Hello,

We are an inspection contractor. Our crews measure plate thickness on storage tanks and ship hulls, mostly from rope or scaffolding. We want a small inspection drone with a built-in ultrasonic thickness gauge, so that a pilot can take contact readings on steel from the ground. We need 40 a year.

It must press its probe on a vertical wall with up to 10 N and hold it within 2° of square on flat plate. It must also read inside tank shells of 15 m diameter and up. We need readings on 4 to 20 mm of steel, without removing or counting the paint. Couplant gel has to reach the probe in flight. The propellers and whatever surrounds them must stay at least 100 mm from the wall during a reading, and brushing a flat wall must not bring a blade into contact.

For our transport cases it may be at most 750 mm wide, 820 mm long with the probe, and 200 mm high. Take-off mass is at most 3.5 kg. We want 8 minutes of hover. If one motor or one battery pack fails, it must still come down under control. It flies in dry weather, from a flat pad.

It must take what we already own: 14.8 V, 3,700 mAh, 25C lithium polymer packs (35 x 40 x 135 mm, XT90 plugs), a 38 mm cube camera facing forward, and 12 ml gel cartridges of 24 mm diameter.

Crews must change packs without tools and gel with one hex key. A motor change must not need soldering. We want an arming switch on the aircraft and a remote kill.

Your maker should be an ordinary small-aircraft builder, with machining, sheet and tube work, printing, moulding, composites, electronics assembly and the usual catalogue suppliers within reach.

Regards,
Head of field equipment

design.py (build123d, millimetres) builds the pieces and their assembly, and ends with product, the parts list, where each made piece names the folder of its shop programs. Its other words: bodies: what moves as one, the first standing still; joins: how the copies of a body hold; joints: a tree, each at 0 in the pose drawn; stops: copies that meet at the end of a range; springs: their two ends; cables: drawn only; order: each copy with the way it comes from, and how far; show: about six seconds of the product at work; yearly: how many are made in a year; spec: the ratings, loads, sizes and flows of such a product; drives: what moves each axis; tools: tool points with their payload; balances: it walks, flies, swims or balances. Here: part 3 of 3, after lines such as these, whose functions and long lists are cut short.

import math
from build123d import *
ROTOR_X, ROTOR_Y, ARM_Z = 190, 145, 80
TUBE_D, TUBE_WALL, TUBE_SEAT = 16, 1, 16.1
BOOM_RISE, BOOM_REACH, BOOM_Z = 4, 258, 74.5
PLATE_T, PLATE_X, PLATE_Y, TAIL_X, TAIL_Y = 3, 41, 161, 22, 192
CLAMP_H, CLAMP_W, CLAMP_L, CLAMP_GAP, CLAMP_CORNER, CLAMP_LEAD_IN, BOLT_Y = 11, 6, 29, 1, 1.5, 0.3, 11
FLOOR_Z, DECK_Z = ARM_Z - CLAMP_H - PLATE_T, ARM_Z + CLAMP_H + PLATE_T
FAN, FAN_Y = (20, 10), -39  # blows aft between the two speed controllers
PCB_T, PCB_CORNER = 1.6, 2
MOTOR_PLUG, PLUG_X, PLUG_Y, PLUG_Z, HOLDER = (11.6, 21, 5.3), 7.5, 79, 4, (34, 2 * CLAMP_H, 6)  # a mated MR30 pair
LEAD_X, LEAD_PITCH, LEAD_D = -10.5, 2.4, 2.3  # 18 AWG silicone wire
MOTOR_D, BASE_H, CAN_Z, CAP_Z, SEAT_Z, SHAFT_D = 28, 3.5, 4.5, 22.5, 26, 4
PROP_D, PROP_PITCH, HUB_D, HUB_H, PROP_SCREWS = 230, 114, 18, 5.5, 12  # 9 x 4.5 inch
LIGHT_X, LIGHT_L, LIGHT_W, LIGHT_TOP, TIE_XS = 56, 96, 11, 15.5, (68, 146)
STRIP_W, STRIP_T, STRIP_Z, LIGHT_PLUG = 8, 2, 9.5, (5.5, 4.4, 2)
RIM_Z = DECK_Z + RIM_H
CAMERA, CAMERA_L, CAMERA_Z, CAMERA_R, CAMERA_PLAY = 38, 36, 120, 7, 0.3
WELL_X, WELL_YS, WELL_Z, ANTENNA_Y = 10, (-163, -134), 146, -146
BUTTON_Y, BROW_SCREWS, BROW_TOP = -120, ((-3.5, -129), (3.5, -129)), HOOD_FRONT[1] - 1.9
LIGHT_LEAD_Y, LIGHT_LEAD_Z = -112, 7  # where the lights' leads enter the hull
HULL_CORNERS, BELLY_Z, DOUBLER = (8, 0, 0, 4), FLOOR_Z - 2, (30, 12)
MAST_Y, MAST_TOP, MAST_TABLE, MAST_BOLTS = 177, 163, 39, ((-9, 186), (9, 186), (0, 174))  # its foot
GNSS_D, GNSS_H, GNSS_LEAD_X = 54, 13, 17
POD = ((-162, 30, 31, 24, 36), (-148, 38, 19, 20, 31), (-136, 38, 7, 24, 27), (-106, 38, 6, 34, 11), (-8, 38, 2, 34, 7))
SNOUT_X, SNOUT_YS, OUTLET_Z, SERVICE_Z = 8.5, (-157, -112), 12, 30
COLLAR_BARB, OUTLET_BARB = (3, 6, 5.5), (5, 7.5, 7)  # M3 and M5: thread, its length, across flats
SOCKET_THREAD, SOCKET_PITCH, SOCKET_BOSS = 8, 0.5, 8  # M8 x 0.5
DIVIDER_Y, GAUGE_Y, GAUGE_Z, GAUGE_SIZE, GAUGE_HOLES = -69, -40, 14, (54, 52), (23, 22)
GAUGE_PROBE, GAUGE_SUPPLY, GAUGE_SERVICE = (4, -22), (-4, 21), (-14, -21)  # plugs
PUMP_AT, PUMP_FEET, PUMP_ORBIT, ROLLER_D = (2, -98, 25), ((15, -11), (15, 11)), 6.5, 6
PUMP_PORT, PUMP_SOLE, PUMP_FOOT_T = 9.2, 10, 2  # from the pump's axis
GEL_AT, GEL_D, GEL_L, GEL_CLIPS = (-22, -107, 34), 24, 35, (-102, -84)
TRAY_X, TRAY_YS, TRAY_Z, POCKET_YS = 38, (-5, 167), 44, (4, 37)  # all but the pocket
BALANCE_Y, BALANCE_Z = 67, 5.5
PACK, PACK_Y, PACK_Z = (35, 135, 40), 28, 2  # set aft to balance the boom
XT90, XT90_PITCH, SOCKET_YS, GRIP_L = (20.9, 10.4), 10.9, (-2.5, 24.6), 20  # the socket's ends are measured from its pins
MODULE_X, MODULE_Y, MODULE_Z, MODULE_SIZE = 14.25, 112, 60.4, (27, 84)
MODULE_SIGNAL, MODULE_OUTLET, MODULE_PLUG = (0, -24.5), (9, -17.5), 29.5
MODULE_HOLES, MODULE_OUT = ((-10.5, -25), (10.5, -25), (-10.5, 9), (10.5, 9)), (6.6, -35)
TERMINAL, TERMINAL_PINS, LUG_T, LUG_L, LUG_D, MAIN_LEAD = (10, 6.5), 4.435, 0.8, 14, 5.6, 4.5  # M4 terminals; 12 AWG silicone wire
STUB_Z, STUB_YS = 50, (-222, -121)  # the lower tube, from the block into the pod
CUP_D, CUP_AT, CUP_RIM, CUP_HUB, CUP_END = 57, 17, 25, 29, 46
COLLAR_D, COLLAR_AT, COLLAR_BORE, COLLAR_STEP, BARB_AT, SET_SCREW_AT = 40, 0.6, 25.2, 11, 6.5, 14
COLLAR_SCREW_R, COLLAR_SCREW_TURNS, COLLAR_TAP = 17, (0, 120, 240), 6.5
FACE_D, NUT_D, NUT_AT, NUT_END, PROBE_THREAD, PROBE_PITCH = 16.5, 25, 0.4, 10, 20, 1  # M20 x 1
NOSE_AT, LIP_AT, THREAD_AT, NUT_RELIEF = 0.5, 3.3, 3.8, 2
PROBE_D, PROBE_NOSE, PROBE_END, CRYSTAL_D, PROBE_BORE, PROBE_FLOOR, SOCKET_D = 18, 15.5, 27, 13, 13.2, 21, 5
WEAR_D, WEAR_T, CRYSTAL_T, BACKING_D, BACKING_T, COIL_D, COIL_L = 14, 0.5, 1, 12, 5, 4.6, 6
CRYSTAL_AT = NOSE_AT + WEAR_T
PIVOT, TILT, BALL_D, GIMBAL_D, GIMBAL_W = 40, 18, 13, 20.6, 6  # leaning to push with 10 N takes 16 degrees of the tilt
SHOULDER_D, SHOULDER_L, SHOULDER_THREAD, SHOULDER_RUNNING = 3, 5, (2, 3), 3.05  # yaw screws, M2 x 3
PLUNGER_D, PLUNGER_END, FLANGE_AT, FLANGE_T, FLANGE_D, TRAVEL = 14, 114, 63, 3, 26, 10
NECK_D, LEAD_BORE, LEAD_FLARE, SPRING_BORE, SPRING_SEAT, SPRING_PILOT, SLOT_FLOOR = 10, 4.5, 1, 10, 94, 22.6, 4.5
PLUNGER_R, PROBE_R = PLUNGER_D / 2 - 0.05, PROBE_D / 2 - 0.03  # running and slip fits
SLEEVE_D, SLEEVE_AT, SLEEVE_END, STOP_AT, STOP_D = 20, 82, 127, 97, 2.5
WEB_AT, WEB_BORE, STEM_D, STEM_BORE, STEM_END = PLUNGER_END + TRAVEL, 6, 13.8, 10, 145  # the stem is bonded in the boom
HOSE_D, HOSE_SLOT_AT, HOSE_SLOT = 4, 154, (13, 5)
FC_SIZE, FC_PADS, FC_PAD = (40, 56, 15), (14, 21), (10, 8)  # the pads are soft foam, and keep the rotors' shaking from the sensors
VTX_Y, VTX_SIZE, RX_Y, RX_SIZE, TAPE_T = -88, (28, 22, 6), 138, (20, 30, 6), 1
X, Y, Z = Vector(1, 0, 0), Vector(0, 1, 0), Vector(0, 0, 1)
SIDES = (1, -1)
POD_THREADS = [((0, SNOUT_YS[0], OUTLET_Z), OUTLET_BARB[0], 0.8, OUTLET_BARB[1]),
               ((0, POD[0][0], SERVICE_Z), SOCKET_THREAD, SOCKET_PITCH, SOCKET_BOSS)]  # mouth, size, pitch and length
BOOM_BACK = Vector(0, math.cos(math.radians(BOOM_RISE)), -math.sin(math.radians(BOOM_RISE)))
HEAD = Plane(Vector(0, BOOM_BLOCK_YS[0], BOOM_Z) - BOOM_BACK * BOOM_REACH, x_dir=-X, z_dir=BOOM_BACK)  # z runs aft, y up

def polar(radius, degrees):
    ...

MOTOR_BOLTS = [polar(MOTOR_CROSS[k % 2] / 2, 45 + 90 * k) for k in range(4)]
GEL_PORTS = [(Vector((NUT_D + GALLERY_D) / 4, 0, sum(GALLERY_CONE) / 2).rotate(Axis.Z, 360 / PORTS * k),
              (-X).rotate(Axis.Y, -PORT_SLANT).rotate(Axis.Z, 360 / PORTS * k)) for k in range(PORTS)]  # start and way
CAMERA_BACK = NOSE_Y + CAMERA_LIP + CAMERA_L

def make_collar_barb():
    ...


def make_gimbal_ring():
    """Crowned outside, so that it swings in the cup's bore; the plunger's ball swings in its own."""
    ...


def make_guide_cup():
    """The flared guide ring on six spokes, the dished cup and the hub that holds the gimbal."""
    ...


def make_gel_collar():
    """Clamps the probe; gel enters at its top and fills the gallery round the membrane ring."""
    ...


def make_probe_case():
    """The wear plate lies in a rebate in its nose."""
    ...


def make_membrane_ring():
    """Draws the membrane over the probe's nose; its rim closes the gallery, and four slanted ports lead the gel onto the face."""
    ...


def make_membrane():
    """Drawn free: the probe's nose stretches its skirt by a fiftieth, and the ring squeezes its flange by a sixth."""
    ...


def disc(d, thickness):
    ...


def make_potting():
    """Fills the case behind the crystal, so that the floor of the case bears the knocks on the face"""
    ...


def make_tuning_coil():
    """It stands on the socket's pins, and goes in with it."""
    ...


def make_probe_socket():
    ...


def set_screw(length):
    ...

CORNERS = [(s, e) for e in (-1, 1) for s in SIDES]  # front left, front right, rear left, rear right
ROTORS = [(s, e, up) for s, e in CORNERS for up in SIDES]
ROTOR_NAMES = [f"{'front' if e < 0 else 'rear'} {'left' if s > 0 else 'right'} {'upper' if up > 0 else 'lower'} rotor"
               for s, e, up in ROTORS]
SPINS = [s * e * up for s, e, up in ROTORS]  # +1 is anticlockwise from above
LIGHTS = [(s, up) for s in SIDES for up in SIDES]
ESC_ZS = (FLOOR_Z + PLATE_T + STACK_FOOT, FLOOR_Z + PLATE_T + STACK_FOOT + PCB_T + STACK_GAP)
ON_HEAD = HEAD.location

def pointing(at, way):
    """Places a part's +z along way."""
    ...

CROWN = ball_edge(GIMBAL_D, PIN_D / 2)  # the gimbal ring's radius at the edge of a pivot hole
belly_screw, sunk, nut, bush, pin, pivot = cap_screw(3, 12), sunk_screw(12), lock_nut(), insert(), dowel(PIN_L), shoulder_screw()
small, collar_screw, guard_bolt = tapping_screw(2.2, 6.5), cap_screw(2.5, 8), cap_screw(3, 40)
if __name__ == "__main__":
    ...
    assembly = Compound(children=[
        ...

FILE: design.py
        ON_HEAD * Pos(0, 0, PIVOT) * make_gimbal_ring(),  # Gimbal ring-1
        *[ON_HEAD * pointing((s * CROWN, 0, PIVOT), X * -s) * pin for s in SIDES],  # Gimbal pin
        *[ON_HEAD * pointing((0, s * CROWN, PIVOT), Y * s) * pivot for s in SIDES],  # Gimbal screw
        ON_HEAD * make_guide_cup(),  # Guide cup-1
        ON_HEAD * make_gel_collar(),  # Gel collar-1
        *[ON_HEAD * Pos(*polar(COLLAR_SCREW_R, turn), CUP_AT + 3) * collar_screw for turn in COLLAR_SCREW_TURNS],  # Collar screw
        ON_HEAD * pointing((-PROBE_R - 10, 0, SET_SCREW_AT), -X) * set_screw(10),  # Set screw-1
        ON_HEAD * pointing((0, COLLAR_D / 2, BARB_AT), Y) * make_collar_barb(),  # Collar barb-1
        ON_HEAD * make_probe_case(),  # Probe case-1
        ON_HEAD * Pos(0, 0, NOSE_AT) * disc(WEAR_D, WEAR_T),  # Wear plate-1
        ON_HEAD * Pos(0, 0, CRYSTAL_AT) * disc(CRYSTAL_D, CRYSTAL_T),  # Crystal-1
        ON_HEAD * Pos(0, 0, CRYSTAL_AT + CRYSTAL_T) * disc(BACKING_D, BACKING_T),  # Backing-1
        ON_HEAD * make_potting(),  # Potting-1
        ON_HEAD * Pos(0, 0, PROBE_FLOOR - COIL_L) * make_tuning_coil(),  # Tuning coil-1
        ON_HEAD * Pos(0, 0, PROBE_END) * make_probe_socket(),  # Probe socket-1
        ON_HEAD * make_membrane(),  # Membrane-1
        ON_HEAD * make_membrane_ring(),  # Membrane ring-1
    ])


# ---------------------------------------------------------------- pieces

def made(name, material, finish, **more):
    return {name: {"folder": name.lower().replace(" ", "_"), "material": material, "finish": finish, **more}}


def bought(name, what, finish=None, material=None, grams=None, **more):
    words = {"bought": what, "finish": finish, "material": material, "grams": grams, **more}
    return {name: {key: value for key, value in words.items() if value is not None}}


def thread(d, pitch, start, end, male=False):
    return {"male": male, "d": d, "pitch": pitch, "from": list(start), "to": list(end)}


def copies(name, *numbers):
    """Copy names; each of numbers is one number or a range."""
    return [f"{name}-{n}" for some in numbers for n in (some if isinstance(some, range) else [some])]


CARBON, NYLON, ALUMINIUM, STAINLESS = "phenolic laminate", "PA12", "aluminium 6061-T6", "stainless steel 303"
HARD_ALLOY = "aluminium 7075-T6"
BLACK, WEAVE, GUARD_GREY, ANODISED = "#26272b plastic", "#1d1d1f plastic", "#63656b anodised aluminium", "#17181a anodised aluminium"
MOTOR = "brushless outrunner motor 2214, 12N14P, 900 rpm/V, 14.8 V, 18 A peak"
PUMP = "peristaltic pump, three rollers, with 150:1 gear motor 5 V 1.5 W"
BATTERY = "lithium polymer battery pack 14.8 V 3700 mAh 25C, with protection, thermistor and JST-XH balance plug"
TAPE = "double-sided foam tape pad 18 x 18 x 1"
KEY_THREAD = [thread(3, 0.5, (0, 0, -CLAMP_H), (0, 0, -TUBE_SEAT / 2))]
PIECES = {
    **made("Lower plate", CARBON, WEAVE), **made("Upper plate", CARBON, WEAVE), **made("Motor plate", CARBON, WEAVE),
    **made("Lower guard", HARD_ALLOY, GUARD_GREY), **made("Upper guard", HARD_ALLOY, GUARD_GREY),
    **made("Arm tube", HARD_ALLOY, ANODISED), **made("Boom tube", HARD_ALLOY, "#3a3836 anodised aluminium"),
    **made("Stub tube", HARD_ALLOY, ANODISED),
    **made("Root clamp", ALUMINIUM, ANODISED, folder="tube_clamp", threads=KEY_THREAD),
    **made("Tip clamp", ALUMINIUM, "#c8551e anodised aluminium", folder="tube_clamp", threads=KEY_THREAD),
    **made("Plate spacer", ALUMINIUM, ANODISED), **made("Guard post", ALUMINIUM, ANODISED),
    **made("Canopy post", ALUMINIUM, ANODISED), **made("Propeller disc", ALUMINIUM, "aluminium"),
    **made("Thumb screw", STAINLESS, "stainless steel", threads=[thread(3, 0.5, (0, 0, -1.5), (0, 0, -10.5), True)]),
    **made("Motor block", NYLON, BLACK), **made("Light housing", NYLON, "white plastic"), **made("Hull", NYLON, BLACK),
    **made("Deck rim", NYLON, BLACK), **made("Nose", NYLON, "#303238 plastic"), **made("Canopy", NYLON, "#dfe94e paint"),
    **made("Mast", NYLON, BLACK), **made("Camera clip", NYLON, BLACK), **made("Saddle", NYLON, BLACK),
    **made("Pod", NYLON, BLACK, threads=[thread(d, pitch, at, Vector(at) + Y * length) for at, d, pitch, length in POD_THREADS]),
    **made("Hatch", NYLON, BLACK), **made("Battery tray", NYLON, BLACK), **made("Boom block", NYLON, "#3c3f48 plastic"),
    **made("Guide cup", NYLON, "#f6c915 paint"),
    **made("Camera pad", "foam", "black foam"), **made("Battery pad", "foam", "black foam"),
    **made("Damping pad", "foam", "grey foam"), **made("Plug holder", "rubber", "black rubber"),
    **made("Sleeve", ALUMINIUM, "#45423f anodised aluminium"), **made("Plunger", "acetal (POM)", "white plastic"),
    **made("Gimbal ring", "brass C360", "brass"), **made("Gel collar", "acetal (POM)", "black plastic"),
    **made("Probe case", STAINLESS, "stainless steel", threads=[thread(PROBE_THREAD, 1, (0, 0, THREAD_AT), (0, 0, COLLAR_STEP), True)]),
    **made("Membrane ring", STAINLESS, "stainless steel",
           threads=[thread(PROBE_THREAD, 1, (0, 0, NUT_END), (0, 0, LIP_AT + NUT_RELIEF))]),
    **made("Push spring", "stainless steel 304", "stainless steel"), **made("Centring spring", "stainless steel 304", "stainless steel"),
    **made("Power module", "FR4", "green"), **made("Gauge board", "FR4", "green"),
    **bought("Motor base", MOTOR, "aluminium", "aluminium", 6, threads=[thread(3, 0.5, (x, y, 0), (x, y, BASE_H)) for x, y in MOTOR_BOLTS]),
    **bought("Motor stator", MOTOR, "copper", "copper", 24), **bought("Motor bearing", MOTOR, "steel", "steel", 1),
    **bought("Motor can", MOTOR, "black paint", "steel", 19),
    **bought("Motor cap", MOTOR, "aluminium", "aluminium", 8,
             threads=[thread(3, 0.5, (d * PROP_SCREWS / 2, 0, SEAT_Z), (d * PROP_SCREWS / 2, 0, CAP_Z - 1)) for d in SIDES]),
    **bought("Propeller CCW", "propeller 9 x 4.5 inch, anticlockwise", "#4a4a4c plastic", "PA6-GF30", 10),
    **bought("Propeller CW", "propeller 9 x 4.5 inch, clockwise", "#4a4a4c plastic", "PA6-GF30", 10),
    **bought("Speed controller", "four-channel brushless speed controller 4 x 35 A, 14.8 V, with 12 V outlet", "#20242c plastic",
             "FR4", 22),
    **bought("Flight controller", "flight controller 5 V 2 W with two inertial units, barometer and compass", "black plastic", "ABS", 38),
    **bought("Video transmitter", "video transmitter 5.8 GHz, 5 V 2 W", "aluminium", "FR4", 9),
    **bought("Control receiver", "radio control receiver 2.4 GHz, 5 V 0.5 W, with ceramic antenna", "black plastic", "FR4", 6),
    **bought("Satellite receiver", "satellite receiver with compass and status light, 5 V 0.5 W", "black plastic", "ABS", 33),
    **bought("Video antenna", "stub antenna 5.8 GHz", "#33353a plastic", "ABS", 5),
    **bought("Arming button", "arming push button switch 3.3 V on carrier", "black plastic", "ABS", 3),
    **bought("Camera", "cube action camera 38 mm, 5 V 2 W", "#18181a plastic", "PC", 74),
    **bought("LED strip", "LED strip 12 V 0.9 W, self-adhesive, with socket", "white plastic", "FR4", 2),
    **bought("Light plug", "keyed plug, 2 pins, 1 A", "white plastic", "PA6", 0.1),
    **bought("Fan", "fan 20 x 20 x 10, 12 V 1 W", "black plastic", "PBT-GF30", 5),
    **bought("Battery", BATTERY, "#d9dde6 plastic", "PVC", 345),
    **bought("Balance plug", BATTERY, "white plastic", "PA6", 1),
    **bought("Battery socket", "XT90PW board connector 90 A", "yellow plastic", "PA6", 8),
    **bought("Battery plug", "XT90H plug with grip, 90 A", "yellow plastic", "PA6", 9),
    **bought("Terminal", "solder-in screw terminal M4, 85 A", "tin", "brass", 4,
             threads=[thread(4, 0.7, (0, 0, TERMINAL[1]), (0, 0, 0))]),
    **bought("Ring lug", "crimp ring lug M4 for 12 AWG", "tin", "copper", 1),
    **bought("Motor socket", "MR30 socket, 3 pins, 15 A continuous, 30 A peak", "yellow plastic", "PA6", 1),
    **bought("Motor plug", "MR30 plug, 3 pins, 15 A continuous, 30 A peak", "yellow plastic", "PA6", 1),
    **bought("Battery strap", "hook-and-loop strap 14 mm", "black fabric", "fabric", 4, flexible=True),
    **bought("Cable tie", "cable tie 2.5 x 140", "black plastic", "PA6", 0.3, flexible=True),
    **bought("Radio tape", TAPE, "grey foam", "foam", 0.2), **bought("Fan tape", TAPE, "grey foam", "foam", 0.2),
    **bought("Stack foot", "nylon spacer 3.2 x 5 x 3", "black plastic", "PA6", 0.1),
    **bought("Stack spacer", "nylon spacer 3.2 x 5 x 6", "black plastic", "PA6", 0.1),
    **bought("Pump case", PUMP, "black plastic", "PA6", 24), **bought("Pump hose", PUMP, "#e6dfc8 rubber", "silicone", 1),
    **bought("Pump rotor", PUMP, "white plastic", "acetal (POM)", 3),
    **bought("Gel cartridge", "couplant gel cartridge 12 ml with follower piston", "#bcd6ee plastic", "PP", 17),

    **bought("Collar barb", "hose barb M3 x 6 for 4 x 2.5 hose", "stainless steel", "stainless steel 316", 0.8,
             threads=[thread(3, 0.5, (0, 0, 0), (0, 0, -COLLAR_BARB[1]), True)]),
    **bought("Outlet barb", "bulkhead hose barb M5 for 4 x 2.5 hose", "white plastic", "PA6", 0.4,
             threads=[thread(5, 0.8, (0, 0, 0), (0, 0, -OUTLET_BARB[1]), True)]),
    **bought("Service socket", "screw-in data socket M8 x 0.5, 3 pins", "chrome", "brass", 3,
             threads=[thread(SOCKET_THREAD, SOCKET_PITCH, (0, 0, 0), (0, 0, -SOCKET_BOSS), True)]),
    **bought("Wear plate", "alumina wear plate 14 x 0.5", "white ceramic", "ceramic", 0.3),
    **bought("Crystal", "plated piezoelectric disc 13 x 1, 2.25 MHz", "silver", "ceramic", 1),
    **bought("Backing", "porous sintered stainless disc 12 x 5, silicone filled", "grey steel", "stainless steel 316", 2.3),
    **bought("Potting", "epoxy potting resin", "black plastic", "resin", 2.3),
    **bought("Tuning coil", "drum inductor 4.7 uH", "copper", "copper", 0.4),
    **bought("Probe socket", "coaxial socket 50 ohm with plug", "brass", "brass", 1.5),
    **bought("Membrane", "polyurethane probe membrane 16.5 mm", "#a9d62c rubber", "TPU", 0.3),
    # Screws into metal go in with thread locker; the thumb screw and the hatch screws have a locking patch.
    **bought("Clamp bolt", "ISO7380 M3x35"), **bought("Guard bolt", "ISO4762 M3x40"),
    **bought("Stack bolt", "ISO7380 M3x20"), **bought("Lock nut", "ISO10511 M3"),
    **bought("Motor screw", "ISO7380 M3x6"), **bought("Guard screw", "ISO7380 M3x8", "blackened steel"),
    **bought("Mast screw", "ISO7380 M3x8"), **bought("Key screw", "ISO7380 M3x8"), **bought("Terminal screw", "ISO7380 M4x6"),
    **bought("Deck screw", "ISO7380 M3x8"), **bought("Nose screw", "ISO7380 M3x16", "blackened steel"),
    **bought("Saddle screw", "ISO7380 M3x25"), **bought("Hatch screw", "ISO7380 M3x6", "blackened steel"),
    **bought("Belly screw", "ISO4762 M3x12"), **bought("Propeller screw", "ISO10642 M3x12"),
    **bought("Collar screw", "ISO4762 M2.5x8", "stainless steel"),
    **bought("Stop screw", "ISO7380 M2.5x5", "blackened steel"), **bought("Set screw", "ISO4026 M3x10", "stainless steel"),
    **bought("Insert", "INSERT M3x5"),
    **bought("Small screw", "TAPPING 2.2x6.5"),
    **bought("Gimbal screw", "socket shoulder screw 3 x 5, M2 x 3", "stainless steel", "stainless steel 303", 0.6,
             threads=[thread(SHOULDER_THREAD[0], 0.4, (0, 0, 0), (0, 0, -SHOULDER_THREAD[1]), True)]),
    **bought("Gimbal pin", "ISO2338 2x6", "stainless steel"),
}

# ---------------------------------------------------------------- bodies and joins

PROPELLERS = [f"Propeller {'CCW' if spin > 0 else 'CW'}-{SPINS[:k + 1].count(spin)}" for k, spin in enumerate(SPINS)]
PROBE_PARTS = [f"{name}-1" for name in ("Probe case", "Wear plate", "Crystal", "Backing", "Potting", "Tuning coil", "Probe socket",
                                        "Membrane", "Membrane ring")]
BODIES = {
    "frame": ["Lower plate-1"],
    **{name: [f"Motor can-{n}", f"Motor cap-{n}", PROPELLERS[n - 1], f"Propeller disc-{n}", *copies("Propeller screw", 2 * n - 1, 2 * n)]
       for n, name in enumerate(ROTOR_NAMES, 1)},
    "plunger": ["Plunger-1", "Centring spring-1"],
    "gimbal": ["Gimbal ring-1", *copies("Gimbal pin", 1, 2), *copies("Gimbal screw", 1, 2)],
    "probe head": ["Guide cup-1", "Gel collar-1", "Set screw-1", "Collar barb-1", *copies("Collar screw", 1, 2, 3), *PROBE_PARTS],
    "pump rotor": ["Pump rotor-1"],
}
JOINS = [
    *([f"Root clamp-{k + 1}", f"Arm tube-{k // 2 + 1}", "clamp"] for k in range(8)),
    *([f"Tip clamp-{n}", f"Arm tube-{n}", "clamp"] for n in range(1, 5)),
    *([f"Plug holder-{n}", "Lower plate-1", "glue"] for n in (1, 2)),
    *([f"Motor socket-{k + 1}", f"Plug holder-{k // 4 + 1}", "press"] for k in range(8)),
    # plugs are held by their sprung contacts
    *([f"{name} plug-{n}", f"{socket}-{n}", "press"]
      for name, socket, count in (("Motor", "Motor socket", 8), ("Light", "LED strip", 4), ("Battery", "Battery socket", 2))
      for n in range(1, count + 1)),
    ["Fan tape-1", "Lower plate-1", "glue"], ["Fan tape-1", "Fan-1", "glue"],
    *([f"LED strip-{n}", f"Light housing-{n}", "glue"] for n in range(1, 5)),
    *([f"Cable tie-{2 * side + n}", f"Light housing-{2 * side + m}", "tie"] for side in (0, 1) for n in (1, 2) for m in (1, 2)),
    *([f"Cable tie-{n}", f"Arm tube-{(n + 1) // 2}", "tie"] for n in range(1, 5)),
    *([pad, other, "glue"] for pad in copies("Damping pad", range(1, 5)) for other in ("Upper plate-1", "Flight controller-1")),
    *([f"Radio tape-{n}", other, "glue"]
      for n, pair in enumerate((("Upper plate-1", "Video transmitter-1"), ("Upper plate-1", "Control receiver-1"),
                                ("Mast-1", "Satellite receiver-1")), 1) for other in pair),
    *([f"Insert-{n}", "Mast-1" if n < 4 else "Pod-1", "press"] for n in range(1, 8)),  # knurled and melted in
    *([part, f"Power module-{n}", "solder"] for n in (1, 2) for part in (f"Battery socket-{n}", *copies("Terminal", 2 * n - 1, 2 * n))),
    *(["Battery strap-1", f"Battery-{n}", "tie"] for n in (1, 2)),
    ["Battery strap-1", "Battery tray-1", "tie"],  # drawn tight and closed by hook and loop
    ["Battery pad-1", "Battery tray-1", "glue"], ["Camera pad-1", "Camera clip-1", "glue"],
    ["Video antenna-1", "Nose-1", "glue"],
    ["Gel cartridge-1", "Pod-1", "snap"],
    ["Boom block-1", "Boom tube-1", "glue"], ["Boom block-1", "Stub tube-1", "glue"], ["Sleeve-1", "Boom tube-1", "glue"],
    *([f"Gimbal pin-{n}", "Gimbal ring-1", "press"] for n in (1, 2)),
    ["Wear plate-1", "Probe case-1", "glue"], ["Crystal-1", "Wear plate-1", "glue"], ["Backing-1", "Crystal-1", "glue"],
    ["Potting-1", "Probe case-1", "glue"], ["Tuning coil-1", "Probe socket-1", "solder"], ["Probe socket-1", "Probe case-1", "glue"],
]


# ---------------------------------------------------------------- cables

def on_head(x, y, z):
    return HEAD.from_local_coords((x, y, z))


def lead(d, finish, points, bodies=()):
    """A cable along straight runs, with bends of 3.2 diameters; bodies names what carries its first points."""
    points, through = [Vector(*p) for p in points], []
    for k, here in enumerate(points):
        body = bodies[k] if k < len(bodies) else "frame"
        before = (here - points[k - 1]).normalized() if k else None
        after = (points[k + 1] - here).normalized() if k + 1 < len(points) else None
        if before is None or after is None or before.get_angle(after) < 1:
            stops = [(here, after if before is None else before)]
        else:
            run = 3.2 * d * math.tan(math.radians(before.get_angle(after)) / 2)
            stops = [(here - before * run, before), (here + after * run, after)]
        through += [[body, [round(v, 2) for v in at], [round(v, 3) for v in way]] for at, way in stops]
    return {"d": d, "finish": finish, "through": through}


def phase_leads(s, e, up, k):
    """From under a motor, through its block and tube, to its plug; and from there to the edge of its speed controller."""
    y, z, x = e * (ROTOR_Y + k * LEAD_PITCH), ARM_Z + up * 3, s * (PLUG_X - k * LEAD_PITCH)
    start, pad = s * (ROTOR_X + LEAD_X), ESC_ZS[up > 0] + PCB_T / 2
    outer, inner = (e * (PLUG_Y + d * MOTOR_PLUG[1] / 2) for d in SIDES)
    yield lead(LEAD_D, "black rubber", [(start, y, ARM_Z + up * (CLAMP_H + PLATE_T + 4.5)), (start, y, z), (x, y, z), (x, outer, z)])
    wide, end = (x + s * 6.8, x - s * k * 0.5) if e < 0 else (x, x)  # the front ones go round the fan, and back in to their pads
    yield lead(LEAD_D, "black rubber", [(x, inner, z), (x, e * (64 - k * 0.6), z), (wide, e * (47 - k * 0.6), z),
                                        (wide, e * (32.5 + k * 0.7), pad), (end, e * 22, pad)])


def supply_leads(s):
    """Pack to plug, the power module's lugs to the speed controller, and the pack's short balance lead."""
    pad, rear = ESC_ZS[s < 0] + PCB_T / 2, PACK_Y + PACK[1]
    plug_y, plug_z = MODULE_Y + MODULE_PLUG + SOCKET_YS[1] + GRIP_L, MODULE_Z - PCB_T - XT90[1] / 2
    lug_y, lug_z = MODULE_Y + MODULE_OUT[1] - LUG_L, MODULE_Z - PCB_T - TERMINAL[1] - LUG_T + LUG_D / 2
    for pole, finish in ((-1, "red rubber"), (1, "black rubber")):
        x, out, tab = s * MODULE_X + pole * XT90_PITCH / 2, s * MODULE_X + pole * MODULE_OUT[0], s * (25.7 + pole * 2.4)
        if s > 0:
            climb = [(out, 54.5, lug_z), (tab - 3.6, 37.5, pad), (tab, 25, pad)]
        elif pole < 0:  # plus is the inner pad of both speed controllers, so on the right it arches over minus
            climb = [(out, 49, lug_z), (tab, 44, pad + 10), (tab, 18, pad)]
        else:
            climb = [(out, 52, lug_z), (tab, 34, pad - 1.5), (tab, 18, pad)]
        yield lead(MAIN_LEAD, finish, [(x, rear, 24), (x, plug_y + 15, 24), (x, plug_y + 15, plug_z), (x, plug_y, plug_z)])
        yield lead(MAIN_LEAD, finish, [(out, lug_y, lug_z), *climb, (tab, 14, pad)])
    flank, y = s * PACK[0], BALANCE_Y - 7.5
    yield lead(1.6, "black rubber", [(flank, y - 14, BALANCE_Z + 2), (flank + s * 2, y - 9, BALANCE_Z), (flank + s * 2, y, BALANCE_Z)])


def control_leads(s):
    """Power module and speed controller to the flight controller."""
    x, y, z, pad = s * MODULE_X - MODULE_SIGNAL[0], MODULE_Y + MODULE_SIGNAL[1], FC_Z, ESC_ZS[s > 0] + PCB_T / 2
    yield lead(1.2, "grey rubber", [(x, y, MODULE_PINS), (x, y, TRAY_LEADS), (x, 60, TRAY_LEADS), (x, 60, z), (s * 12, 40, z),
                                    (s * 12, FC_END, z)])
    yield lead(1.6, "grey rubber", [(s * 21, 7, pad), (s * 32, 7, pad), (s * 32, 7, z), (s * FC_SIZE[0] / 2, 7, z)])


def light_lead(s, up):
    z, pad = ARM_Z + up * LIGHT_LEAD_Z, ESC_ZS[up > 0] + PCB_T / 2
    top, flank = ARM_Z + up * (STRIP_Z + 2.2), s * (LIGHT_X - 5.5)
    return lead(1.4, "black rubber", [(s * (LIGHT_X - 1), -ROTOR_Y, top), (flank, -ROTOR_Y, top), (flank, -136, top), (flank, -120, z),
                                      (flank, LIGHT_LEAD_Y, z), (s * 26, LIGHT_LEAD_Y, z), (s * 26, -60, z), (s * 26, -32, pad),
                                      (s * 26, -16, pad), (s * 21, -16, pad)])


def fan_lead(pole):
    y, pad = FAN_Y + FAN[1] / 2, ESC_ZS[0] + PCB_T / 2
    return lead(0.8, "red rubber" if pole > 0 else "black rubber", [(pole * 0.5, y, pad + 3), (pole * 0.5, -22, pad)])


def outlet_leads(pole):
    """The switched outlets of the two power modules: the left one runs the pump, the right one the gauge."""
    finish = "red rubber" if pole > 0 else "black rubber"
    y, z, side = MODULE_Y + MODULE_OUTLET[1], BELLY_Z - 4 + pole * 0.6, pole * 0.6
    left, right = ([(x, y, MODULE_PINS), (x, y, TRAY_LEADS), (x, 45, TRAY_LEADS)]
                   for x in (s * MODULE_X - MODULE_OUTLET[0] + side for s in SIDES))
    motor, plug = (PUMP_AT[0] + 30, PUMP_AT[1] + pole * 1.5), (GAUGE_SUPPLY[0] + side, GAUGE_Y + GAUGE_SUPPLY[1])
    yield lead(1, finish, [*left, (4 + side, 10, z), (4 + side, -30, z), (*motor, z), (*motor, PUMP_AT[2] + 5)])
    yield lead(1, finish, [*right, (plug[0], 10, z), (*plug, z), (*plug, GAUGE_Z + PCB_T + 4)])


FC_Z, RADIO_Z, FC_END = DECK_Z + FC_PAD[1] + 5, DECK_Z + TAPE_T + 3.5, FC_SIZE[1] / 2 - 1
MODULE_PINS, TRAY_LEADS, FEED_LOOP = MODULE_Z - PCB_T - 4, TRAY_Z + 3.8, -152.5
GEL, PUMP_PORTS = "#dfe6f2 rubber", [(PUMP_AT[0], PUMP_AT[1] - 21, PUMP_AT[2] + d * PUMP_PORT) for d in SIDES]
CABLES = [
    *(cable for rotor in ROTORS for k in (-1, 0, 1) for cable in phase_leads(*rotor, k)),
    *(cable for s in SIDES for cable in (*supply_leads(s), *control_leads(s), *outlet_leads(s))),
    *(light_lead(*bar) for bar in LIGHTS), *(fan_lead(pole) for pole in SIDES),
    # satellite receiver, control receiver, video transmitter and arming button to the flight controller
    lead(2.8, "black rubber", [(GNSS_LEAD_X, MAST_Y, MAST_TOP + TAPE_T), (GNSS_LEAD_X, MAST_Y, RIM_Z + 2.6),
                               (GNSS_LEAD_X, 120, RIM_Z + 2.6), (3, 60, FC_Z), (3, FC_END, FC_Z)]),
    lead(1.6, "grey rubber", [(-6, RX_Y - RX_SIZE[1] / 2 + 1.5, RADIO_Z), (-6, 100, RADIO_Z), (-3, 60, FC_Z), (-3, FC_END, FC_Z)]),
    lead(1.6, "grey rubber", [(0, VTX_Y + VTX_SIZE[1] / 2 - 1.5, RADIO_Z), (0, -65, RADIO_Z), (0, -40, FC_Z), (0, -FC_END, FC_Z)]),
    lead(1.4, "grey rubber", [(4, BUTTON_Y + 5, 152.5), (4, -100, 152.5), (11, -45, FC_Z), (11, -FC_END, FC_Z)]),
    # the camera's supply from the flight controller; camera and antenna to the video transmitter
    lead(1.6, "grey rubber", [(-2, CAMERA_BACK, CAMERA_Z), (-2, -100, CAMERA_Z), (-11, -45, FC_Z), (-11, -FC_END, FC_Z)]),
    lead(1.8, "black rubber", [(1, CAMERA_BACK, CAMERA_Z), (1, VTX_Y - 4, CAMERA_Z), (1, VTX_Y - 4, DECK_Z + TAPE_T + VTX_SIZE[2])]),
    lead(1.2, "black rubber", [(0, ANTENNA_Y + 3, WELL_Z - 3), (0, VTX_Y + 4, WELL_Z - 3), (0, VTX_Y + 4, DECK_Z + TAPE_T + VTX_SIZE[2])]),
    # service socket and probe to the gauge board
    lead(1.4, "grey rubber", [(0, POD[0][0] + SOCKET_BOSS, SERVICE_Z), (0, -142, SERVICE_Z), (14, -129, SERVICE_Z),
                              (14, -113, SERVICE_Z), (14, -113, 48), (GAUGE_SERVICE[0], GAUGE_Y + GAUGE_SERVICE[1], 48),
                              (GAUGE_SERVICE[0], GAUGE_Y + GAUGE_SERVICE[1], GAUGE_Z + PCB_T + 4)]),
    lead(1.8, "black rubber", [on_head(0, 0, PROBE_END + 3), on_head(0, 0, CUP_END + 4), on_head(0, 0, SPRING_SEAT),
                               on_head(0, 0, WEB_AT + 10), on_head(-2.2, -3, HOSE_SLOT_AT),
                               on_head(-2.2, -3, BOOM_REACH + 31), (2.2, -202, STUB_Z), (2.2, -185, STUB_Z), (4, -165, STUB_Z),
                               (4, STUB_YS[1] + 6, STUB_Z), (GAUGE_PROBE[0], GAUGE_Y + GAUGE_PROBE[1], 56),
                               (GAUGE_PROBE[0], GAUGE_Y + GAUGE_PROBE[1], GAUGE_Z + PCB_T + 2)], ("probe head", "plunger", "plunger")),
    *(lead(0.3, "copper", [on_head(s * 6.3, 0, CRYSTAL_AT + CRYSTAL_T), on_head(s * 6.3, 0, 10), on_head(s * 2, 0, PROBE_FLOOR - COIL_L)],
           ["probe head"] * 3) for s in SIDES),
    # gel hoses: cartridge to pump, in a loop that lets the cartridge out of its hatch; pump to snout; collar to snout
    lead(3.5, GEL, [(GEL_AT[0], GEL_AT[1] - 8, GEL_AT[2]), (GEL_AT[0] + 1.3, FEED_LOOP, GEL_AT[2]), (PUMP_AT[0], FEED_LOOP, GEL_AT[2]),
                    PUMP_PORTS[0]]),
    lead(3.5, GEL, [PUMP_PORTS[1], (PUMP_AT[0], -125, PUMP_PORTS[1][2]), (0, -138, OUTLET_Z), (0, SNOUT_YS[0] + 11, OUTLET_Z)]),
    {"d": HOSE_D, "finish": GEL, "through": [
        *([body, list(on_head(0, high, back)), list(HEAD.y_dir * rise + BOOM_BACK * run)] for body, high, back, rise, run in (
            ("probe head", COLLAR_D / 2 + 2, BARB_AT, 1, 0), ("probe head", COLLAR_D / 2 + 7, BARB_AT, 1, 0),
            ("probe head", 38, 19, 0.2, 1), ("plunger", 40.5, 60, 0, 1),
            ("frame", 7.5, HOSE_SLOT_AT, -0.55, 1))),
        *lead(HOSE_D, GEL, [on_head(1.3, 2, 178), on_head(1.3, 2, BOOM_REACH + 32), (-1.3, -198, 35), (0, -176, OUTLET_Z),
                            (0, SNOUT_YS[0] - 2, OUTLET_Z)])["through"]]},
]


# ---------------------------------------------------------------- order of assembly

def put(names, way=Z, travel=40):
    return {"put": [names] if isinstance(names, str) else names, "from": list(way), "travel": travel}


def group(name, *steps):
    return {"group": name, "steps": list(steps)}


def first(*names):
    return {"put": list(names)}


def motor_steps(n):
    way = Z * -ROTORS[n - 1][2]
    return group(f"motor {n}", first(f"Motor base-{n}", f"Motor stator-{n}", *copies("Motor bearing", 2 * n - 1, 2 * n), f"Motor can-{n}",
                                     f"Motor cap-{n}"),
                 put(f"Motor plate-{n}", way, 10), put(copies("Motor screw", range(4 * n - 3, 4 * n + 1)), way, 12))


def arm_steps(n):
    nuts, outward = range(13 + 4 * n, 17 + 4 * n), X * CORNERS[n - 1][0]
    return [motor_steps(2 * n - 1), motor_steps(2 * n), group(
        f"arm {n}", first(f"Arm tube-{n}"), put(f"Tip clamp-{n}", outward, 25), put(f"Motor block-{n}", outward, 20),
        put(f"Root clamp-{2 * n}", -outward, 30), put(f"Root clamp-{2 * n - 1}", -outward, 15), put(f"@motor {2 * n - 1}", Z, 15),
        put(f"@motor {2 * n}", -Z, 15), put(f"Key screw-{8 + n}", -Z, 12),
        put([*copies("Clamp bolt", 15 + 2 * n, 16 + 2 * n), *copies("Guard bolt", 2 * n - 1, 2 * n)], -Z, 45),
        put(f"Lower guard-{n}", Z), put(copies("Lock nut", nuts), Z, 12))]


FORWARD, HEAD_UP = -BOOM_BACK, HEAD.y_dir
ORDER = [
    # frame and arms
    first("Lower plate-1"), put(copies("Stack bolt", range(1, 5)), -Z, 25), put(copies("Stack foot", range(1, 5)), Z, 25),
    put("Speed controller-1", Z, 25), put(copies("Stack spacer", range(1, 5)), Z, 20), put("Speed controller-2", Z, 20),
    put(copies("Lock nut", range(33, 37)), Z, 12), put(copies("Plate spacer", range(1, 9)), Z, 10),
    *(group(f"plugs {n}", first(f"Plug holder-{n}"), put(copies("Motor socket", range(4 * n - 3, 4 * n + 1)), Y, 20))
      for n in (1, 2)),
    put("@plugs 1", Z, 20), put("@plugs 2", Z, 20), put("Fan tape-1", Z, 5), put("Fan-1", Z, 20),
    *(step for n in range(1, 5) for step in (*arm_steps(n), put(f"@arm {n}", Z, 30), put(copies("Key screw", 2 * n - 1, 2 * n), -Z, 12))),
    put(copies("Motor plug", range(1, 5)), -Y, 8), put(copies("Motor plug", range(5, 9)), Y, 8),
    group("mast", first("Mast-1"), put(copies("Insert", 1, 2, 3), -Z, 8), put("Radio tape-3", Z, 5), put("Satellite receiver-1", Z, 10)),
    group("deck", first("Upper plate-1"), put("@mast", Z, 10), put(copies("Mast screw", 1, 2, 3), -Z, 12), put("Canopy post-1", Z, 10),
          put("Deck screw-1", -Z, 12)),
    put("@deck", Z, 20), put(copies("Clamp bolt", range(1, 17)), -Z), put(copies("Lock nut", range(1, 17)), Z, 12),
    # avionics, nose and hull
    put([*copies("Damping pad", range(1, 5)), *copies("Radio tape", 1, 2)], Z, 10),
    put(["Flight controller-1", "Video transmitter-1"], Z, 90), {"put": ["Control receiver-1"], "path": [[0, 0, 45], [0, -40, 45]]},
    put("Deck rim-1", Z, 45), put(copies("Deck screw", range(2, 8)), Z, 15),
    group("camera clip", first("Camera clip-1"), put("Camera pad-1", -Y, 10)),
    group("nose", first("Nose-1"), put("Video antenna-1", Z, 25), {"put": ["Arming button-1"], "path": [[0, 0, -10.4], [0, 70, 0]]},
          put(copies("Small screw", 3, 4), Z, 12),
          put("Camera-1", Y, 115), put("@camera clip", Y, 75), put(copies("Small screw", 1, 2), Y, 60)),
    put("@nose", Z, 30), put(copies("Nose screw", 1, 2), Z, 25), put("Hull-1", -Z, 45),
    # probe, boom and pod
    group("transducer", first("Wear plate-1"), put("Crystal-1", BOOM_BACK, 5), put("Backing-1", BOOM_BACK, 5)),
    group("probe socket", first("Probe socket-1"), put("Tuning coil-1", FORWARD, 5)),
    group("probe", first("Probe case-1"), put("@transducer", FORWARD, 10), {"put": ["Potting-1"], "in_place": "poured"},
          put("@probe socket", BOOM_BACK, 15), put("Membrane-1", FORWARD, 6), put("Membrane ring-1", FORWARD, 12)),
    group("head", first("Plunger-1"), put("Centring spring-1", FORWARD, 30), put("Gimbal ring-1", FORWARD, 12),
          put("Gimbal pin-1", -X, 12), put("Gimbal pin-2", X, 12), put("Guide cup-1", FORWARD, 20),
          put("Gimbal screw-1", HEAD_UP, 12), put("Gimbal screw-2", -HEAD_UP, 12), put("Gel collar-1", FORWARD, 25),
          put(copies("Collar screw", 1, 2, 3), BOOM_BACK, 15), put("Collar barb-1", HEAD_UP, 8),
          put("@probe", FORWARD, 35), put("Set screw-1", X, 12)),
    group("boom", first("Boom block-1"), put("Boom tube-1", FORWARD, 30), put("Stub tube-1", Y, 35), put("Sleeve-1", FORWARD, 25),
          put("Push spring-1", FORWARD, 50), put("@head", FORWARD, 50), put("Stop screw-1", X, 10)),
    group("pod", first("Pod-1"), put(copies("Insert", 4, 5), Z, 25), put(copies("Insert", 6, 7), -X, 10),
          put(["Outlet barb-1", "Service socket-1"], -Y, 18),
          put(["Pump case-1", "Pump hose-1", "Pump rotor-1"], Z, 60), put("Gauge board-1", Z, 55),
          put(copies("Small screw", range(5, 11)), Z, 60), put("@boom", Z, 25), put("Saddle-1", Z, 25),
          put(copies("Saddle screw", 1, 2), Z, 30)),
    put("@pod", -Z, 60), put(copies("Belly screw", range(1, 5)), -Z, 80),
    put("Gel cartridge-1", -X, 32), put("Hatch-1", -X, 10), put(copies("Hatch screw", 1, 2), -X, 10),
    # power modules, battery tray and lights
    *(group(f"module {n}", first(f"Power module-{n}"), put([f"Battery socket-{n}", *copies("Terminal", 2 * n - 1, 2 * n)], -Z, 10))
      for n in (1, 2)),
    put("@module 1", -Z, 20), put("@module 2", -Z, 20), put(copies("Small screw", range(11, 19)), -Z, 20),
    put(copies("Ring lug", range(1, 5)), -Z, 10), put(copies("Terminal screw", range(1, 5)), -Z, 12),
    group("tray", first("Battery tray-1"), put("Battery pad-1", -Z, 10)),
    put("@tray", -Z, 30), put(copies("Belly screw", range(5, 9)), -Z, 80),
    *(step for n, (s, up) in enumerate(LIGHTS, 1)
      for step in (group(f"light {n}", first(f"Light housing-{n}"), put(f"LED strip-{n}", X * -s, 100),
                         put(f"Light plug-{n}", X * -s, 8)), put(f"@light {n}", Z * up, 12))),
    {"put": copies("Cable tie", range(1, 5)), "in_place": "tied"},
    # propellers, guards, canopy and packs
    *(step for up in SIDES for step in (
        put([name for name, rotor in zip(PROPELLERS, ROTORS) if rotor[2] == up], Z * up, 15),
        put([f"Propeller disc-{n}" for n, rotor in enumerate(ROTORS, 1) if rotor[2] == up], Z * up, 10),
        put([name for n, rotor in enumerate(ROTORS, 1) if rotor[2] == up for name in copies("Propeller screw", 2 * n - 1, 2 * n)],
            Z * up, 15))),
    put(copies("Guard post", range(1, 13)), Z, 10), put(copies("Guard screw", range(1, 13)), -Z, 12),
    put(copies("Upper guard", 1, 2), Z, 10), put(copies("Guard screw", range(13, 25)), Z, 12),
    {"put": ["Canopy-1"], "path": [[0, 2.7, 0], [0, 0, 20], [0, -21, 7], [0, 0, 60]]}, put("Thumb screw-1", Z, 18),
    *({"put": [f"Battery-{n}", f"Balance plug-{n}"], "turn": {"at": [0, POCKET_YS[1], PACK_Z], "axis": [1, 0, 0], "angle": -4},
       "path": [[0, 12, 0], [0, 0, -45]]} for n in (1, 2)),
    {"put": ["Battery strap-1"], "in_place": "threaded"}, put(copies("Battery plug", 1, 2), Y, 15),
]


def rotors_at(turns):
    return {name: 360 * turns * spin for name, spin in zip(ROTOR_NAMES, SPINS)}


product = {
    "name": "Ultrasonic inspection drone",
    "yearly": 40,
    "pieces": PIECES,
    "bodies": BODIES,
    "joins": JOINS,
    "joints": [
        *({"name": name, "type": "hinge", "on": "frame", "moves": name, "at": [s * ROTOR_X, e * ROTOR_Y, ARM_Z + up * 24],
           "axis": [0, 0, 1]} for name, (s, e, up) in zip(ROTOR_NAMES, ROTORS)),
        {"name": "probe slide", "type": "slide", "on": "frame", "moves": "plunger", "at": list(on_head(0, 0, STOP_AT)),
         "axis": list(BOOM_BACK), "range": [0, TRAVEL]},
        {"name": "probe pitch", "type": "hinge", "on": "plunger", "moves": "gimbal", "at": list(on_head(0, 0, PIVOT)), "axis": [1, 0, 0],
         "range": [-TILT, TILT]},
        {"name": "probe yaw", "type": "hinge", "on": "gimbal", "moves": "probe head", "at": list(on_head(0, 0, PIVOT)),
         "axis": list(HEAD_UP), "range": [-TILT, TILT]},
        # the rollers run from the upper port, which the cartridge feeds, to the lower one
        {"name": "gel pump", "type": "hinge", "on": "frame", "moves": "pump rotor", "at": list(PUMP_AT), "axis": [-1, 0, 0]},
    ],
    # The head's stop is round: pitch and yaw together reach 18 degrees, and not each at once
    "stops": [
        {"joint": "probe slide", "at": 0, "between": ["Plunger-1", "Stop screw-1"]},
        {"joint": "probe slide", "at": TRAVEL, "between": ["Plunger-1", "Sleeve-1"]},
        *({"joint": joint, "at": s * TILT, "between": ["Guide cup-1", "Plunger-1"]} for joint in ("probe pitch", "probe yaw")
          for s in SIDES),
    ],
    "springs": [
        {"copy": "Push spring-1", "from": ["frame", list(on_head(0, 0, WEB_AT))], "to": ["plunger", list(on_head(0, 0, SPRING_SEAT))]},
        {"copy": "Centring spring-1", "from": ["plunger", list(on_head(0, 0, FLANGE_AT))],
         "to": ["probe head", list(on_head(0, 0, CUP_END))]},
    ],
    "drives": [
        *({"joint": name, "by": [f"Motor stator-{n}", f"Motor can-{n}"], "rated": 0.12, "peak": 0.19, "speed": 66000, "brake": False}
          for n, name in enumerate(ROTOR_NAMES, 1)),
        {"joint": "gel pump", "by": ["Pump case-1", "Pump rotor-1"], "rated": 0.08, "peak": 0.2, "speed": 360, "brake": False},
    ],
    "tools": [{"on": "Membrane-1", "at": list(on_head(0, 0, 0)), "payload_kg": 0}],
    "balances": True,
    # Rails
    #   14.8 V, 72 A peak (45 A rated, 19 A in a hover), twice: pack (92 A), XT90, power module (shunt), M4 lugs, 12 AWG silicone
    #     pair, speed controller. The left leg runs the four lower motors, the right leg the four upper ones: three 18 AWG phase
    #     leads each, through an MR30 plug, 18 A peak and 11.3 A rated, commutated by back EMF. Each pack has its own protection.
    #   12 V, 0.25 A, from each speed controller: two light bars, by twin leads and plugs; from the lower one also the fan.
    #   5 V, 1.4 A, from the 3 A converter of either power module, joined by diodes: seven-core flat lead to the flight controller
    #     (two contacts each for 5 V and return; current, voltage and outlet lines). The flight controller feeds the satellite
    #     receiver, control receiver, arming button, video transmitter and camera, and sends four throttle lines to each speed
    #     controller.
    #   5 V switched outlets, each behind a 0.5 A resettable fuse: left module to the pump motor, 0.3 A; right module to the gauge
    #     board, 0.2 A.
    #   Gauge board: coaxial lead to the probe, three-core lead to the service socket; readings leave by its own radio.
    # The speed controllers get their leads on the bench, and each lead ends in a plug or a lug.
    # Stop: the arming button and the remote kill cut all throttle lines; failsafes act at 3.5 and 3.3 V a cell; the XT90
    #   plugs, which stand clear of the tail, isolate the packs.
    "cables": CABLES,
    "order": ORDER,
    "show": [
        {"move": {**rotors_at(3), "gel pump": 720}, "seconds": 1.5, "steady": True},
        {"move": {**rotors_at(5), "probe pitch": 12, "probe yaw": -10}, "seconds": 1, "steady": True},
        {"move": {**rotors_at(7), "probe slide": TRAVEL}, "seconds": 1, "steady": True},
        {"move": {**rotors_at(10), "probe pitch": -12, "probe yaw": 10}, "seconds": 1.5, "steady": True},
        {"move": {**rotors_at(12), "probe slide": 0, "probe pitch": 0, "probe yaw": 0}, "seconds": 1, "steady": True},
    ],
    "spec": {
        "grams": 3250,
        "size": [680, 780, 177],
        "volts": 14.8, "watts": 2130,
        "flows": [{"of": "water", "bar": 1.5, "in": list(on_head(0, COLLAR_D / 2 + 6, BARB_AT)),
                   "out": list(on_head(*(GEL_PORTS[1][0] + GEL_PORTS[1][1] * 2.5))),
                   "bore": 1.5}],  # the couplant is a water-based gel
        "loads": [{"on": "Membrane-1", "newtons": 10, "way": list(BOOM_BACK)},
                  {"on": "Motor plate-1", "newtons": 16,
                   "way": [0, 0, 1]}],  # both motors of a pair at full thrust, put on one plate
    },
}
